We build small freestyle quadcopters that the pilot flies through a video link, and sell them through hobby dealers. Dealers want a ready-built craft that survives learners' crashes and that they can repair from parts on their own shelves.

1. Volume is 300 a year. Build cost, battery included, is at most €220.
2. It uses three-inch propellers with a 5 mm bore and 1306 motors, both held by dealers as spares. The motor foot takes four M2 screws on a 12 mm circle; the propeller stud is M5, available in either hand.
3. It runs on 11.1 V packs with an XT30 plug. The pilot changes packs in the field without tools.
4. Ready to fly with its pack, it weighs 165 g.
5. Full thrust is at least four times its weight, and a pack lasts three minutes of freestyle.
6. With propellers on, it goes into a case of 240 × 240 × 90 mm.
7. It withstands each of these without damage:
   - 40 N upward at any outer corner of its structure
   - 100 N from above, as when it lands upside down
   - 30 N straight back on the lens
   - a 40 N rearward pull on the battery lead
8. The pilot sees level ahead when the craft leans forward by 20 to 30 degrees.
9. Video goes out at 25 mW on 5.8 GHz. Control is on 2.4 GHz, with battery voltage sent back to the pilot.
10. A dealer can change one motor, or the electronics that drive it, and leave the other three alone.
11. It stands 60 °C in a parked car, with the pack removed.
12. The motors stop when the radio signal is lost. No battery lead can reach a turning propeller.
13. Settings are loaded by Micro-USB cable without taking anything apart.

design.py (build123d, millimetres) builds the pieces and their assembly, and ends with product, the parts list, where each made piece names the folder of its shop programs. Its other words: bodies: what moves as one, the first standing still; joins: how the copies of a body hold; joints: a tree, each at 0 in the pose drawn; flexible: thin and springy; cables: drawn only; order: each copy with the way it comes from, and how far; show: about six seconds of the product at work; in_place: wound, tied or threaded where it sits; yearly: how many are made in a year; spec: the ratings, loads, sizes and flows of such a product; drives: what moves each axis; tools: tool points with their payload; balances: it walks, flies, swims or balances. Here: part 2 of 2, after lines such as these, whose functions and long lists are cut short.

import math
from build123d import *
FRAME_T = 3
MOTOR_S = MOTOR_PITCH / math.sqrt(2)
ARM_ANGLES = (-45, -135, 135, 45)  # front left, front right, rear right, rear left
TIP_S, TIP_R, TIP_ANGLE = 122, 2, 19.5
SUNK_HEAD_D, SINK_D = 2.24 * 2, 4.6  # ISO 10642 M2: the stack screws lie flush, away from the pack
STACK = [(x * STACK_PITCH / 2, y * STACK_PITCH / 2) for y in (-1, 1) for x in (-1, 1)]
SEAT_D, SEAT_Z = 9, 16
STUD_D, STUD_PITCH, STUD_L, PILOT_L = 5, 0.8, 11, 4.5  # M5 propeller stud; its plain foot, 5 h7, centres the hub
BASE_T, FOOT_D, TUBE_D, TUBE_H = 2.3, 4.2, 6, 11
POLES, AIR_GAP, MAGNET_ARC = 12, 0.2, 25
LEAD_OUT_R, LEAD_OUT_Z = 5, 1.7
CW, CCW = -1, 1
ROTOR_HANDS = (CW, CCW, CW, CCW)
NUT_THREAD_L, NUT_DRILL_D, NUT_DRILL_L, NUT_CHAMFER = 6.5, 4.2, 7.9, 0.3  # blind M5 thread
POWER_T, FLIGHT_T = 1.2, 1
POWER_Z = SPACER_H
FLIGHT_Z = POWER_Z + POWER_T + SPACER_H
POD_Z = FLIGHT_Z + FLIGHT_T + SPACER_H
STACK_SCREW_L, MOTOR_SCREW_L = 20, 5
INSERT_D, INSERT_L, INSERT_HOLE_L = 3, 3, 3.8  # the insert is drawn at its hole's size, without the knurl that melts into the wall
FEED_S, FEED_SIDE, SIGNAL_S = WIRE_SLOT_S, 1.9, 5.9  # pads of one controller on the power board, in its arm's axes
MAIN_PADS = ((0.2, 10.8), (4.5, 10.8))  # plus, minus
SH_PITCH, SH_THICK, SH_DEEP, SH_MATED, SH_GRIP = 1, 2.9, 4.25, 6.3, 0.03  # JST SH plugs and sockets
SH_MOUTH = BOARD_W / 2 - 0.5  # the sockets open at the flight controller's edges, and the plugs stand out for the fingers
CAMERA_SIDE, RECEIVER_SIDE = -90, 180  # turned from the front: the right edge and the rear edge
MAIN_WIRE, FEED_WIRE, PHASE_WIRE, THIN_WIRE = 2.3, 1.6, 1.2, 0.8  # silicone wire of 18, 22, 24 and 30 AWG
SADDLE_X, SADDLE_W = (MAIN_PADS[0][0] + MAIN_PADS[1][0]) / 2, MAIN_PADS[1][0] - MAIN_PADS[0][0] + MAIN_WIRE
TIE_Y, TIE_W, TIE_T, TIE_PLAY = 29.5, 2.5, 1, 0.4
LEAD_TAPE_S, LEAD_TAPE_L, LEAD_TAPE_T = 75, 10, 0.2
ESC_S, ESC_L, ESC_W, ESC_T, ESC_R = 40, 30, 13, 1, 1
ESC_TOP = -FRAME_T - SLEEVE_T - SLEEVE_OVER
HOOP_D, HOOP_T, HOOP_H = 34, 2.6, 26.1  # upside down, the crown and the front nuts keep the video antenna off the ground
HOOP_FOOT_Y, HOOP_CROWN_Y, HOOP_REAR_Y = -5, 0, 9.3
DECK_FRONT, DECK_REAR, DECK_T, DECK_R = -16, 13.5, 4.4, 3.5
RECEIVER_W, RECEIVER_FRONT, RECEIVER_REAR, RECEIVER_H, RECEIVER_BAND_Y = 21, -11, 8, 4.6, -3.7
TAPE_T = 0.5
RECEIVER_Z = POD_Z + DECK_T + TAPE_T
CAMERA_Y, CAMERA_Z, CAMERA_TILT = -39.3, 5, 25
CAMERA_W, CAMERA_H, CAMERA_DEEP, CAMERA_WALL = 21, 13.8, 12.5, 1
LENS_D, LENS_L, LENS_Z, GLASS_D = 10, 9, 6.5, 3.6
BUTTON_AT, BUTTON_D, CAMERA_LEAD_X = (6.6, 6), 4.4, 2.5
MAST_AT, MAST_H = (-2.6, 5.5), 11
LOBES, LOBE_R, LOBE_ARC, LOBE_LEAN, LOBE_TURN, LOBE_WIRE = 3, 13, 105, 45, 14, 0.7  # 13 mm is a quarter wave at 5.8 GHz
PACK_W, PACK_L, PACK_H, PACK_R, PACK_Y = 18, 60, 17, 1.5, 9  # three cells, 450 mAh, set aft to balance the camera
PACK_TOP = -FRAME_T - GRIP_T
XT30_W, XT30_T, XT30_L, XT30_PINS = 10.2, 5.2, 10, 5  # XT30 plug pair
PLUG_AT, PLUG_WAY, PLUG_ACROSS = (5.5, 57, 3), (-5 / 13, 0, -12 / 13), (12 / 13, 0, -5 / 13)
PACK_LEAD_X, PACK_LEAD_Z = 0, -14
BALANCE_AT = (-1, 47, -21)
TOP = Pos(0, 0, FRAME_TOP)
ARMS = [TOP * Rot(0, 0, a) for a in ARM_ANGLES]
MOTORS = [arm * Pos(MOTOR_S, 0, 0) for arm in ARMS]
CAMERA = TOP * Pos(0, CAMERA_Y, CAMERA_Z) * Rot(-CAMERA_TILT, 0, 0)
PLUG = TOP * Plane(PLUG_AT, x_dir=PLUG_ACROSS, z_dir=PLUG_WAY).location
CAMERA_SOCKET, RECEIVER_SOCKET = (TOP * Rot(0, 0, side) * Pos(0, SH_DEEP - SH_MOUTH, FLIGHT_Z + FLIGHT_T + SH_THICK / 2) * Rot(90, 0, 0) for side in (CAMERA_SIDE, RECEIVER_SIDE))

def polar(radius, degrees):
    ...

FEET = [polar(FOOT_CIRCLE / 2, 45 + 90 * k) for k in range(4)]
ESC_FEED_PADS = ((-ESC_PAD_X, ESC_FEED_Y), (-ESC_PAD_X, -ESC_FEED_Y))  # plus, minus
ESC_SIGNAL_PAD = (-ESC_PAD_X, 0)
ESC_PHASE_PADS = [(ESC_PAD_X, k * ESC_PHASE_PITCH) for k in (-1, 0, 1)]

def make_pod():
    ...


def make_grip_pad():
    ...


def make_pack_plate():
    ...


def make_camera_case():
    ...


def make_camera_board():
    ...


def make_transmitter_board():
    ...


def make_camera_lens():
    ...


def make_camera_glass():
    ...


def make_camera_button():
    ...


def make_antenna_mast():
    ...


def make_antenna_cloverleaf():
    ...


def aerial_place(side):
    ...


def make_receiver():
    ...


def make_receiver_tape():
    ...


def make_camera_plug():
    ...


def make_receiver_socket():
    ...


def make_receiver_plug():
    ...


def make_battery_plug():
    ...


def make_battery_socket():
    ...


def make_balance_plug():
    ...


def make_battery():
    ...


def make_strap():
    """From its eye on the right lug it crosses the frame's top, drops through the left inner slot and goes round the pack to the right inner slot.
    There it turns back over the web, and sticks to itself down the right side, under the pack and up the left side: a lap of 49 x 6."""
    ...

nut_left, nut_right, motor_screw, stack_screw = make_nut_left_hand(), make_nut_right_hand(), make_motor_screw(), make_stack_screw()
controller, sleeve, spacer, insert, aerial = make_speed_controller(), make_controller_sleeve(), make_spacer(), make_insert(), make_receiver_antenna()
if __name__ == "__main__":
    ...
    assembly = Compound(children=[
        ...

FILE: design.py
        CAMERA_SOCKET * make_camera_plug(),  # Camera plug-1
        RECEIVER_SOCKET * make_receiver_socket(),  # Receiver socket-1
        RECEIVER_SOCKET * make_receiver_plug(),  # Receiver plug-1
        TOP * Pos(0, 0, POD_Z) * make_pod(),  # Pod-1
        *[TOP * Pos(*p, POD_Z) * Rot(180, 0, 0) * insert for p in STACK],  # Insert
        *[TOP * Pos(*p, (SINK_D - SUNK_HEAD_D) / 2 - FRAME_T) * Rot(180, 0, 0) * stack_screw for p in STACK],  # Stack screw
        TOP * Pos(0, 0, RECEIVER_Z - TAPE_T) * make_receiver_tape(),  # Receiver tape-1
        TOP * Pos(0, 0, RECEIVER_Z) * make_receiver(),  # Receiver-1
        *[TOP * Pos(0, 0, RECEIVER_Z) * aerial_place(side) * aerial for side in (-1, 1)],  # Receiver antenna
        CAMERA * make_camera_case(),  # Camera case-1
        CAMERA * make_camera_board(),  # Camera board-1
        CAMERA * make_transmitter_board(),  # Transmitter board-1
        CAMERA * Pos(0, 0, LENS_Z) * make_camera_lens(),  # Camera lens-1
        CAMERA * Pos(0, 0, LENS_Z) * make_camera_glass(),  # Camera glass-1
        CAMERA * Pos(*BUTTON_AT, CAMERA_H) * make_camera_button(),  # Camera button-1
        CAMERA * Pos(*MAST_AT, CAMERA_H) * make_antenna_mast(),  # Antenna mast-1
        CAMERA * Pos(*MAST_AT, CAMERA_H + MAST_H) * Rot(0, 0, LOBE_TURN) * make_antenna_cloverleaf(),  # Antenna cloverleaf-1
        TOP * Pos(0, 0, PACK_TOP) * make_grip_pad(),  # Grip pad-1
        TOP * Pos(0, PACK_Y, PACK_TOP - PACK_H) * make_pack_plate(),  # Pack plate-1
        TOP * Pos(0, PACK_Y, PACK_TOP) * make_battery(),  # Battery-1
        TOP * Pos(*BALANCE_AT) * make_balance_plug(),  # Balance plug-1
        TOP * make_strap(),  # Strap-1
        PLUG * make_battery_plug(),  # Battery plug-1
        PLUG * make_battery_socket(),  # Battery socket-1
    ])


# ---------------------------------------------------------------- wiring

RED, BLACK, WHITE, GREY = "#c81e28 rubber", "black rubber", "white rubber", "#55555a rubber"


def spot(place, x, y, z):
    return (place * Pos(x, y, z)).position


def lead(d, finish, corners):
    """A wire from corner to corner, bent round each at a little over three diameters."""
    radius = 3.1 * d
    ways = [(b - a).normalized() for a, b in zip(corners, corners[1:])]
    points = [(corners[0], ways[0])]
    for corner, a, b in zip(corners[1:], ways, ways[1:]):
        half = math.radians(a.get_angle(b)) / 2
        reach, rise = radius * math.tan(half), radius / math.cos(half) - radius
        points += [(corner - a * reach, a), (corner + (b - a).normalized() * rise, (a + b).normalized()), (corner + b * reach, b)]
    points.append((corners[-1], ways[-1]))
    kept = [p for p, q in zip(points, points[1:]) if (q[0] - p[0]).length > 0.2] + points[-1:]
    return {"d": d, "finish": finish, "through": [["frame", [round(v, 2) for v in p], [round(v, 3) for v in way]] for p, way in kept]}


def arm_leads(arm):
    """Three phases from the motor down through the guard's window and back along the arm's underside; supply and throttle from the controller,
    either side of the stack screw, up through their slot to the power board."""
    leads, loop, pads = [], MOTOR_S + 12.1, ESC_TOP - ESC_T
    bedded, under, low = -FRAME_T - 0.05 - PHASE_WIRE / 2, pads - PHASE_WIRE / 2, LEAD_OUT_Z - 7.5
    for k, (x, y) in zip((-1, 0, 1), ESC_PHASE_PADS):
        side = k * (PHASE_WIRE + 0.05)
        way = [(MOTOR_S + LEAD_OUT_R, side, LEAD_OUT_Z), (loop, side, LEAD_OUT_Z), (loop, side, low), (MOTOR_S - 7, side, low), (LEAD_TAPE_S + 7, side, bedded),
               (LEAD_TAPE_S - 7, side, bedded), (ESC_S + x + 4, y, under), (ESC_S + x, y, under)]
        leads.append(lead(PHASE_WIRE, BLACK, [spot(arm, *p) for p in way]))
    under, low = pads - FEED_WIRE / 2, PACK_TOP + 1.05
    for finish, k, (x, y) in zip((RED, BLACK), (1, -1), ESC_FEED_PADS):
        way = [(ESC_S + x, y, under), (ESC_S + x - 3, y, under), (14, k * 3.3, low), (FEED_S, k * FEED_SIDE, low), (FEED_S, k * FEED_SIDE, POWER_Z)]
        leads.append(lead(FEED_WIRE, finish, [spot(arm, *p) for p in way]))
    under, high, x = pads - THIN_WIRE / 2, -FRAME_T - 1, ESC_S + ESC_SIGNAL_PAD[0]
    way = [(x, 0, under), (x - 3, 0, under), (16, 1.9, high), (12.5, 1.9, high), (FEED_S - 0.3, 0, high), (SIGNAL_S, 0, POWER_Z)]
    return leads + [lead(THIN_WIRE, WHITE, [spot(arm, *p) for p in way])]


def battery_leads():
    """The craft's pair lies on the saddle as far as the tie and arches over to the plug; the pack's short pair comes up to meet it."""
    leads, lie, rear = [], POWER_Z + POWER_T + MAIN_WIRE / 2, PACK_Y + PACK_L / 2
    for finish, k, (x, y) in zip((RED, BLACK), (-1, 1), MAIN_PADS):
        pin, out = k * XT30_PINS / 2, PACK_LEAD_X + k * 1.3
        leads.append(lead(MAIN_WIRE, finish, [spot(TOP, x, y, lie), spot(TOP, x, TIE_Y + 5.5, lie), spot(PLUG, pin, 12, -XT30_L - 7.5), spot(PLUG, pin, 0, -XT30_L - 7.5),
                                              spot(PLUG, pin, 0, -XT30_L)]))
        leads.append(lead(MAIN_WIRE, finish, [spot(PLUG, pin, 0, XT30_L - 3), spot(PLUG, pin, 0, XT30_L + 4), spot(TOP, out, rear + 3, PACK_LEAD_Z), spot(TOP, out, rear, PACK_LEAD_Z)]))
    x, y, z = BALANCE_AT
    for k in (-1.5, -0.5, 0.5, 1.5):
        leads.append(lead(THIN_WIRE, RED if k < -1 else BLACK, [spot(TOP, x + 1.2 * k, rear, z), spot(TOP, x + 2.5 * k, y - 3.75, z)]))
    return leads


def signal_leads():
    """Both leads loop freely outside the stack, so that their plugs go in last and come out with everything else in place."""
    leads, level = [], FLIGHT_Z + FLIGHT_T + SH_THICK / 2
    for finish, k in ((RED, -0.5), (BLACK, 0.5)):  # from the camera's top, round the right front spacer
        x, bow = CAMERA_LEAD_X - k * SH_PITCH, SH_MATED + 4 - k * SH_PITCH
        turn = spot(CAMERA_SOCKET, k * SH_PITCH, 0, bow)
        leads.append(lead(THIN_WIRE, finish, [spot(CAMERA_SOCKET, k * SH_PITCH, 0, SH_MATED), turn, spot(TOP, -SH_MOUTH - 1 + k, DECK_FRONT - 1.5, level + k * SH_PITCH),
                                              spot(TOP, x, DECK_FRONT - 1.5, level + k * SH_PITCH), spot(CAMERA, x, CAMERA_DEEP + 2.7, CAMERA_H + 6),
                                              spot(CAMERA, x, CAMERA_DEEP - 2.7, CAMERA_H + 6), spot(CAMERA, x, CAMERA_DEEP - 2.7, CAMERA_H)]))
    side = -RECEIVER_W / 2
    for finish, k in ((RED, -1.5), (BLACK, -0.5), (WHITE, 0.5), (GREY, 1.5)):  # from the receiver's right side, out behind the hoop
        high, bow = RECEIVER_Z + RECEIVER_H / 2 - k * THIN_WIRE, SH_MATED + 6 - k * SH_PITCH
        turn = spot(RECEIVER_SOCKET, k * SH_PITCH, 0, bow)
        leads.append(lead(THIN_WIRE, finish, [spot(RECEIVER_SOCKET, k * SH_PITCH, 0, SH_MATED), turn, spot(TOP, side - 2.6, turn.Y, high),
                                              spot(TOP, side - 2.6, RECEIVER_BAND_Y + 1, high), spot(TOP, side + 0.2, RECEIVER_BAND_Y + 1, high)]))
    return leads


# ---------------------------------------------------------------- product

MOTOR = "brushless outrunner motor 1306, 3100 KV, 12.6 V 9 A, M5 stud"
CAMERA_UNIT = "FPV camera with 5.8 GHz 25 mW video transmitter and cloverleaf antenna, 5 V 0.3 A"
RADIO = "radio control receiver 2.4 GHz with two antennas, serial link with telemetry, 5 V 0.1 A"
PACK = "lithium polymer battery pack 3S, 11.1 V, 450 mAh, 80 C, with XT30 and balance leads"
ORANGE, CLEAR_ORANGE = "#ff7a14 plastic", "#c8500f plastic"  # the propellers are translucent
ROTOR_NAMES = ("front left rotor", "front right rotor", "rear right rotor", "rear left rotor")
FROM_ABOVE, FROM_BELOW = [0, 0, 1], [0, 0, -1]


def copies(name, count, first=1):
    return [f"{name}-{first + k}" for k in range(count)]


def handed(k, clockwise, anticlockwise):
    return f"{clockwise if ROTOR_HANDS[k] == CW else anticlockwise}-{k // 2 + 1}"


def fixed_half(k):
    return [f"Motor {part}-{k + 1}" for part in ("base", "stator", "windings")] + copies("Bearing outer ring", 2, 2 * k + 1)


def turning_half(k):
    return ([handed(k, "Motor bell CW", "Motor bell CCW")] + [f"Motor {part}-{k + 1}" for part in ("shaft", "ring", "washer", "clip")]
            + copies("Bearing inner ring", 2, 2 * k + 1) + copies("Motor magnet", POLES, POLES * k + 1))


def motor_part(material, finish, grams, **more):
    return {"bought": MOTOR, "material": material, "finish": finish, "grams": grams, **more}


def m5(male, z0, z1, left):
    return [{"male": male, "d": STUD_D, "pitch": STUD_PITCH, "from": [0, 0, z0], "to": [0, 0, z1], "left": left}]


CAMERA_PARTS = ["Camera case-1", "Camera board-1", "Transmitter board-1", "Camera lens-1", "Camera glass-1", "Camera button-1", "Antenna mast-1", "Antenna cloverleaf-1"]
PROPELLERS = [handed(k, "Propeller CW", "Propeller CCW") for k in range(4)]
NUTS = [handed(k, "Nut left hand", "Nut right hand") for k in range(4)]

product = {
    "name": "FPV freestyle quadcopter 1306",
    "yearly": 300,
    "pieces": {
        "Frame": {"folder": "frame", "material": "carbon fibre", "finish": "black plastic"},  # woven sheet, the arms along its fibres
        "Pod": {"folder": "pod", "material": "PETG", "finish": ORANGE},
        "Camera seat": {"folder": "camera_seat", "material": "PETG", "finish": ORANGE},
        "Lead anchor": {"folder": "lead_anchor", "material": "PETG", "finish": ORANGE},
        "Nut left hand": {"folder": "nut_left_hand", "material": "aluminium 6061-T6", "finish": "black anodised", "threads": m5(False, 0, NUT_THREAD_L, True)},
        "Nut right hand": {"folder": "nut_right_hand", "material": "aluminium 6061-T6", "finish": "aluminium", "threads": m5(False, 0, NUT_THREAD_L, False)},
        "Grip pad": {"folder": "grip_pad", "material": "rubber EPDM", "finish": "black rubber"},
        "Pack plate": {"folder": "pack_plate", "material": "FR4", "finish": "black plastic"},
        "Power board": {"folder": "power_board", "material": "FR4", "finish": "black plastic"},
        "Flight controller": {"folder": "flight_controller", "material": "FR4", "finish": "black plastic"},
        "Speed controller": {"folder": "speed_controller", "material": "FR4", "finish": "black plastic"},
        "Propeller CW": {"bought": "propeller 3 x 3 inch, three blades, bullnose, bore 5, balanced, clockwise", "material": "PC", "finish": CLEAR_ORANGE, "grams": 1.5},
        "Propeller CCW": {"bought": "propeller 3 x 3 inch, three blades, bullnose, bore 5, balanced, anticlockwise", "material": "PC", "finish": CLEAR_ORANGE, "grams": 1.5},
        "Motor base": motor_part("aluminium 7075", "black anodised", 0.9, threads=[{"male": False, "d": 2, "pitch": 0.4, "from": [*p, 0], "to": [*p, BASE_T]} for p in FEET]),
        "Motor stator": motor_part("silicon steel", "steel", 2.2),
        "Motor windings": motor_part("copper", "copper", 1.7),
        "Bearing outer ring": motor_part("bearing steel", "steel", 0.15),
        "Bearing inner ring": motor_part("bearing steel", "steel", 0.05),
        "Motor shaft": motor_part("hardened steel", "steel", 0.5),
        "Motor washer": motor_part("brass", "brass", 0.005),
        "Motor clip": motor_part("spring steel", "blackened steel", 0.03),
        "Motor ring": motor_part("mild steel", "black paint", 2.6),
        "Motor magnet": motor_part("neodymium", "nickel", 0.18),
        "Motor bell CW": motor_part("aluminium 7075", "black anodised", 1.5, threads=m5(True, SEAT_Z + PILOT_L, SEAT_Z + STUD_L, True)),
        "Motor bell CCW": motor_part("aluminium 7075", "black anodised", 1.5, threads=m5(True, SEAT_Z + PILOT_L, SEAT_Z + STUD_L, False)),
        "Motor screw": {"bought": f"ISO4762 M2x{MOTOR_SCREW_L}", "finish": "blackened steel"},  # set with medium threadlocker
        "Stack screw": {"bought": f"ISO10642 M2x{STACK_SCREW_L}", "finish": "blackened steel"},  # with a nylon locking patch, since threadlocker crazes PETG
        "Insert": {"bought": f"INSERT M2x{INSERT_L}"},
        "Retaining washer": {"bought": "screw-retaining washer M2, 4.5 x 0.4, nylon", "material": "PA6", "finish": "white plastic", "grams": 0.006},
        "Spacer": {"bought": "round spacer M2 x 4, bore 2.2, outside 5.5, nylon", "material": "PA6", "finish": ORANGE, "grams": 0.09},
        "Controller sleeve": {"bought": "heat-shrink sleeve 19 mm flat, PVC", "material": "PVC", "finish": "#26262a plastic", "grams": 0.3, "flexible": True},
        "Lead tape": {"bought": "cloth tape 10 mm", "material": "fabric", "finish": "black fabric", "grams": 0.03, "flexible": True},
        "Cable tie": {"bought": "cable tie 2.5 x 100, nylon, 80 N, cut short", "material": "PA6", "finish": "black plastic", "grams": 0.12, "flexible": True},
        "Capacitor": {"bought": "electrolytic capacitor 220 uF 25 V, low ESR, 6.3 x 11", "material": "aluminium", "finish": "black plastic", "grams": 0.5},
        "Stack header": {"bought": "pin header 2 x 4, pitch 1.27, through-hole, 1 A", "material": "PA6 and brass", "finish": "black plastic", "grams": 0.05},
        "Stack socket": {"bought": "pin socket 2 x 4, pitch 1.27, surface mount, 1 A", "material": "PA6 and brass", "finish": "black plastic", "grams": 0.08},
        "Camera socket": {"bought": "socket JST SM02B-SRSS-TB, 1 A", "material": "PA6 and brass", "finish": "white plastic", "grams": 0.06},
        "Camera plug": {"bought": "plug JST SHR-02V-S, 1 A", "material": "PA6 and brass", "finish": "white plastic", "grams": 0.04},
        "Receiver socket": {"bought": "socket JST SM04B-SRSS-TB, 1 A", "material": "PA6 and brass", "finish": "white plastic", "grams": 0.08},
        "Receiver plug": {"bought": "plug JST SHR-04V-S, 1 A", "material": "PA6 and brass", "finish": "white plastic", "grams": 0.05},
        "USB socket": {"bought": "socket Micro-USB B, surface mount, 1 A", "material": "stainless steel", "finish": "steel", "grams": 0.3},
        "Receiver": {"bought": RADIO, "material": "FR4 in a sleeve", "finish": "#24242a plastic", "grams": 2},
        "Receiver antenna": {"bought": RADIO, "material": "coaxial cable", "finish": "#d8d8d0 plastic", "grams": 0.15, "flexible": True},
        "Receiver tape": {"bought": "double-sided foam tape 0.5 mm", "material": "foam", "finish": "black rubber", "grams": 0.05},
        "Camera case": {"bought": CAMERA_UNIT, "material": "ABS", "finish": "#1c1a1c plastic", "grams": 1.2},
        "Camera board": {"bought": CAMERA_UNIT, "material": "FR4", "finish": "#2f5f78 plastic", "grams": 0.7},
        "Transmitter board": {"bought": CAMERA_UNIT, "material": "FR4", "finish": "#2f5f78 plastic", "grams": 1.3},
        "Camera lens": {"bought": CAMERA_UNIT, "material": "PC", "finish": "black plastic", "grams": 0.9},
        "Camera glass": {"bought": CAMERA_UNIT, "material": "glass", "finish": "#55506e plastic", "grams": 0.05},
        "Camera button": {"bought": CAMERA_UNIT, "material": "stainless steel", "finish": "steel", "grams": 0.05},
        "Antenna mast": {"bought": CAMERA_UNIT, "material": "coaxial cable", "finish": "#8fa0a4 plastic", "grams": 0.3},
        "Antenna cloverleaf": {"bought": CAMERA_UNIT, "material": "copper", "finish": "#f0d2a8 paint", "grams": 0.5},
        "Battery": {"bought": PACK, "material": "lithium polymer", "finish": "#1e1e22 plastic", "grams": 40},
        "Battery socket": {"bought": "battery connector XT30 female, 30 A, 40 A for a short time", "material": "PA6 and brass", "finish": "#c01820 plastic", "grams": 0.8},
        "Balance plug": {"bought": "balance plug JST XHP-4", "material": "PA6 and brass", "finish": "white plastic", "grams": 0.3},
        "Battery plug": {"bought": "battery connector XT30 male, 30 A, 40 A for a short time", "material": "PA6 and brass", "finish": "#c01820 plastic", "grams": 0.8},
        "Strap": {"bought": "hook-and-loop cinch strap with an eye, 6 x 220", "material": "fabric", "finish": "#d42a30 fabric", "grams": 0.9, "flexible": True},
    },
    "bodies": {"frame": ["Frame-1"], **{name: [*turning_half(k), PROPELLERS[k], NUTS[k]] for k, name in enumerate(ROTOR_NAMES)}},
    "joins": [
        *[[f"Controller sleeve-{k}", f"Speed controller-{k}", "crimp"] for k in range(1, 5)],  # shrunk on with hot air
        *[[f"Controller sleeve-{k}", "Frame-1", "glue"] for k in range(1, 5)],
        *[[insert_name, "Pod-1", "press"] for insert_name in copies("Insert", 4)],  # knurled, and melted in with a hot tip
        *[[stuck, "Frame-1", "glue"] for stuck in ["Grip pad-1", *copies("Lead tape", 4)]],
        ["Cable tie-1", "Lead anchor-1", "tie"], ["Capacitor-1", "Lead anchor-1", "glue"],
        ["Capacitor-1", "Power board-1", "solder"], ["Stack header-1", "Power board-1", "solder"], ["Stack socket-1", "Flight controller-1", "solder"],
        ["Camera socket-1", "Flight controller-1", "solder"], ["Receiver socket-1", "Flight controller-1", "solder"], ["USB socket-1", "Flight controller-1", "solder"],
        ["Camera plug-1", "Camera socket-1", "press"], ["Receiver plug-1", "Receiver socket-1", "press"], ["Battery socket-1", "Battery plug-1", "press"],  # plugged by hand
        ["Receiver tape-1", "Pod-1", "glue"], ["Receiver-1", "Receiver tape-1", "glue"], ["Camera case-1", "Camera seat-1", "glue"],
        ["Pack plate-1", "Strap-1", "glue"],  # so it stays on the craft when the pack is changed
        ["Strap-1", "Frame-1", "tie"], ["Strap-1", "Battery-1", "tie"],  # drawn tight and closed by hook and loop
    ],
    "joints": [{"name": name, "type": "hinge", "on": "frame", "moves": name, "at": list(motor.position), "axis": [0, 0, 1]} for name, motor in zip(ROTOR_NAMES, MOTORS)],
    # 3100 rpm a volt is 3.08 mN m an ampere: 5 A for good in the propeller's slipstream and 9 A for a few seconds, less the idle current
    "drives": [{"joint": name, "by": [f"Motor stator-{k + 1}", turning_half(k)[0]], "rated": 0.014, "peak": 0.025, "speed": 180000, "brake": False} for k, name in enumerate(ROTOR_NAMES)],
    "tools": [{"on": "Camera lens-1", "at": list(spot(CAMERA, 0, -LENS_L, LENS_Z)), "payload_kg": 0}],  # it carries nothing but its own camera
    "balances": True,
    # Pack rail, 11.1 V (12.6 full), 5 A in a hover and 36 A at most, in bursts: pack, XT30, 18 AWG, power board; a 15 A fuse and a 22 AWG pair take 9 A to each speed controller.
    # Each motor: three 24 AWG phases from the 12 A controller under its arm, which also brakes it and reads its position from the idle phase. A push-pull driver
    #   switches each leg's two transistors in under 0.1 us, well inside the 0.5 us of dead time; a controller loses 0.5 W at 5 A.
    # Low pack: a flight pack has no protection of its own, and nothing cuts the motors in the air. The flight controller reads the pack through a divider and sends
    #   the value to the pilot's radio by telemetry; when its mean over 3 s falls under 10.5 V, radio and buzzer warn, and under 9.9 V the craft won't arm again.
    # 5 V rail, 1 A, from the power board's step-down converter behind a 2 A fuse, through the stack header: camera 0.3 A on its JST SH plug, buzzer 0.1 A.
    # Logic rail, 4.7 V, 0.2 A, through one diode from the 5 V rail and another from USB, which so feeds nothing else: flight controller 0.1 A, receiver 0.1 A on its JST SH plug.
    # 3.3 V rails, 0.1 A, from the regulators on the flight controller (processor, gyro) and on each speed controller (processor).
    # Throttle: flight controller, stack header, power board, one white wire to each speed controller. Commands: the receiver's white wire. Telemetry: its grey wire.
    # Stop: the radio's arming switch or loss of its signal cuts all four throttles; the XT30 isolates the craft.
    "cables": [wire for arm in ARMS for wire in arm_leads(arm)] + battery_leads() + signal_leads(),
    "order": [
        {"put": ["Frame-1"]},
        {"put": ["Strap-1"], "in_place": "threaded"},  # left slack for the pack
        # The stack screws stand first, kept in by their washers, and pilot all that follows.
        {"put": copies("Stack screw", 4), "from": FROM_BELOW, "travel": 30},
        {"put": ["Camera seat-1", "Lead anchor-1"], "from": FROM_ABOVE, "travel": 20},
        {"put": copies("Retaining washer", 4), "from": FROM_ABOVE, "travel": 20},
        {"group": "power", "steps": [{"put": ["Power board-1"]}, {"put": ["Stack header-1", "Capacitor-1"], "from": FROM_ABOVE, "travel": 12}]},
        {"put": ["@power"], "from": FROM_ABOVE, "travel": 25},
        {"put": ["Battery plug-1"], "from": FROM_ABOVE, "travel": 30},
        {"put": ["Cable tie-1"], "in_place": "tied"},
        # Each controller is flashed at its test pads and sleeved. Its three leads are pushed up through their slot and soldered on the power board's open top;
        # the phases, once through the guard's window, are soldered to its bare pads from below, and come off there when a motor is changed.
        *[step for k in range(4) for step in (
            {"put": fixed_half(k) + turning_half(k), "from": FROM_ABOVE, "travel": 20},
            {"put": copies("Motor screw", 4, 4 * k + 1), "from": FROM_BELOW, "travel": 15},
            {"group": f"controller {k + 1}", "steps": [{"put": [f"Speed controller-{k + 1}"]},
                                                       {"put": [f"Controller sleeve-{k + 1}"], "from": [*polar(1, ARM_ANGLES[k]), 0], "travel": 35}]},
            {"put": [f"@controller {k + 1}"], "from": FROM_BELOW, "travel": 15},
            {"put": [f"Lead tape-{k + 1}"], "from": FROM_BELOW, "travel": 10})],
        {"put": copies("Spacer", 4), "from": FROM_ABOVE, "travel": 20},
        {"group": "flight", "steps": [{"put": ["Flight controller-1"]}, {"put": ["Camera socket-1", "Receiver socket-1", "USB socket-1"], "from": FROM_ABOVE, "travel": 10},
                                      {"put": ["Stack socket-1"], "from": FROM_BELOW, "travel": 10}]},
        {"put": ["@flight"], "from": FROM_ABOVE, "travel": 25},  # its firmware is loaded through USB
        {"put": copies("Spacer", 4, 5), "from": FROM_ABOVE, "travel": 20},
        {"group": "pod", "steps": [{"put": ["Pod-1"]}, {"put": copies("Insert", 4), "from": FROM_BELOW, "travel": 10},
                                   {"put": ["Receiver tape-1"], "path": [[0, 0, 3], [0, 30, 0]]},
                                   {"put": ["Receiver-1", *copies("Receiver antenna", 2)], "path": [[0, 0, 1.5], [0, 35, 0]]}]},
        {"put": ["@pod"], "from": FROM_ABOVE, "travel": 30},  # the screws are turned from below, and draw it down by its inserts
        {"put": ["Receiver plug-1"], "from": [*polar(1, RECEIVER_SIDE - 90), 0], "travel": 6},
        {"put": CAMERA_PARTS, "from": [0, *polar(1, 180 - CAMERA_TILT)], "travel": 30},
        {"put": ["Camera plug-1"], "from": [*polar(1, CAMERA_SIDE - 90), 0], "travel": 6},
        {"put": ["Grip pad-1"], "path": [[0, 0, -5], [0, 40, 0]]},
        {"put": PROPELLERS, "from": FROM_ABOVE, "travel": 20},
        {"put": NUTS, "from": FROM_ABOVE, "travel": 15},
        {"put": ["Pack plate-1"], "from": [0, 1, 0], "travel": 70},  # after the stack screws, whose way up it would narrow
        {"put": ["Battery-1", "Balance plug-1"], "from": [0, 1, 0], "travel": 70},  # the strap is then drawn tight and pressed shut
        {"put": ["Battery socket-1"], "from": list(PLUG_WAY), "travel": 12},
    ],
    "show": [{"move": {name: turns * 360 * hand for name, hand in zip(ROTOR_NAMES, ROTOR_HANDS)}, "seconds": seconds, "steady": True}
             for turns, seconds in ((1, 1.5), (4, 1.5), (12, 2), (14, 1))],
    "spec": {"grams": 165,
             "volts": 11.1,
             # full thrust on a fresh pack, a blow on an arm's guard, a landing on the hoop, a knock on the lens, and a pull on the battery lead
             "loads": [*({"on": f"Motor base-{k + 1}", "newtons": 2.8, "way": [0, 0, 1], "at": list(motor.position)} for k, motor in enumerate(MOTORS)),
                       {"on": "Frame-1", "newtons": 40, "way": [0, 0, 1], "at": list(spot(ARMS[0], TIP_S - TIP_R, 0, -FRAME_T))},
                       {"on": "Pod-1", "newtons": 100, "way": [0, 0, -1], "at": list(spot(TOP, 0, HOOP_REAR_Y / 2, POD_Z + HOOP_H))},
                       {"on": "Camera lens-1", "newtons": 30, "way": [0, 1, 0], "at": list(spot(CAMERA, 0, -LENS_L, LENS_Z))},
                       {"on": "Lead anchor-1", "newtons": 40, "way": [0, 1, 0], "at": list(spot(TOP, SADDLE_X, TIE_Y, POWER_Z + POWER_T))}]},
}
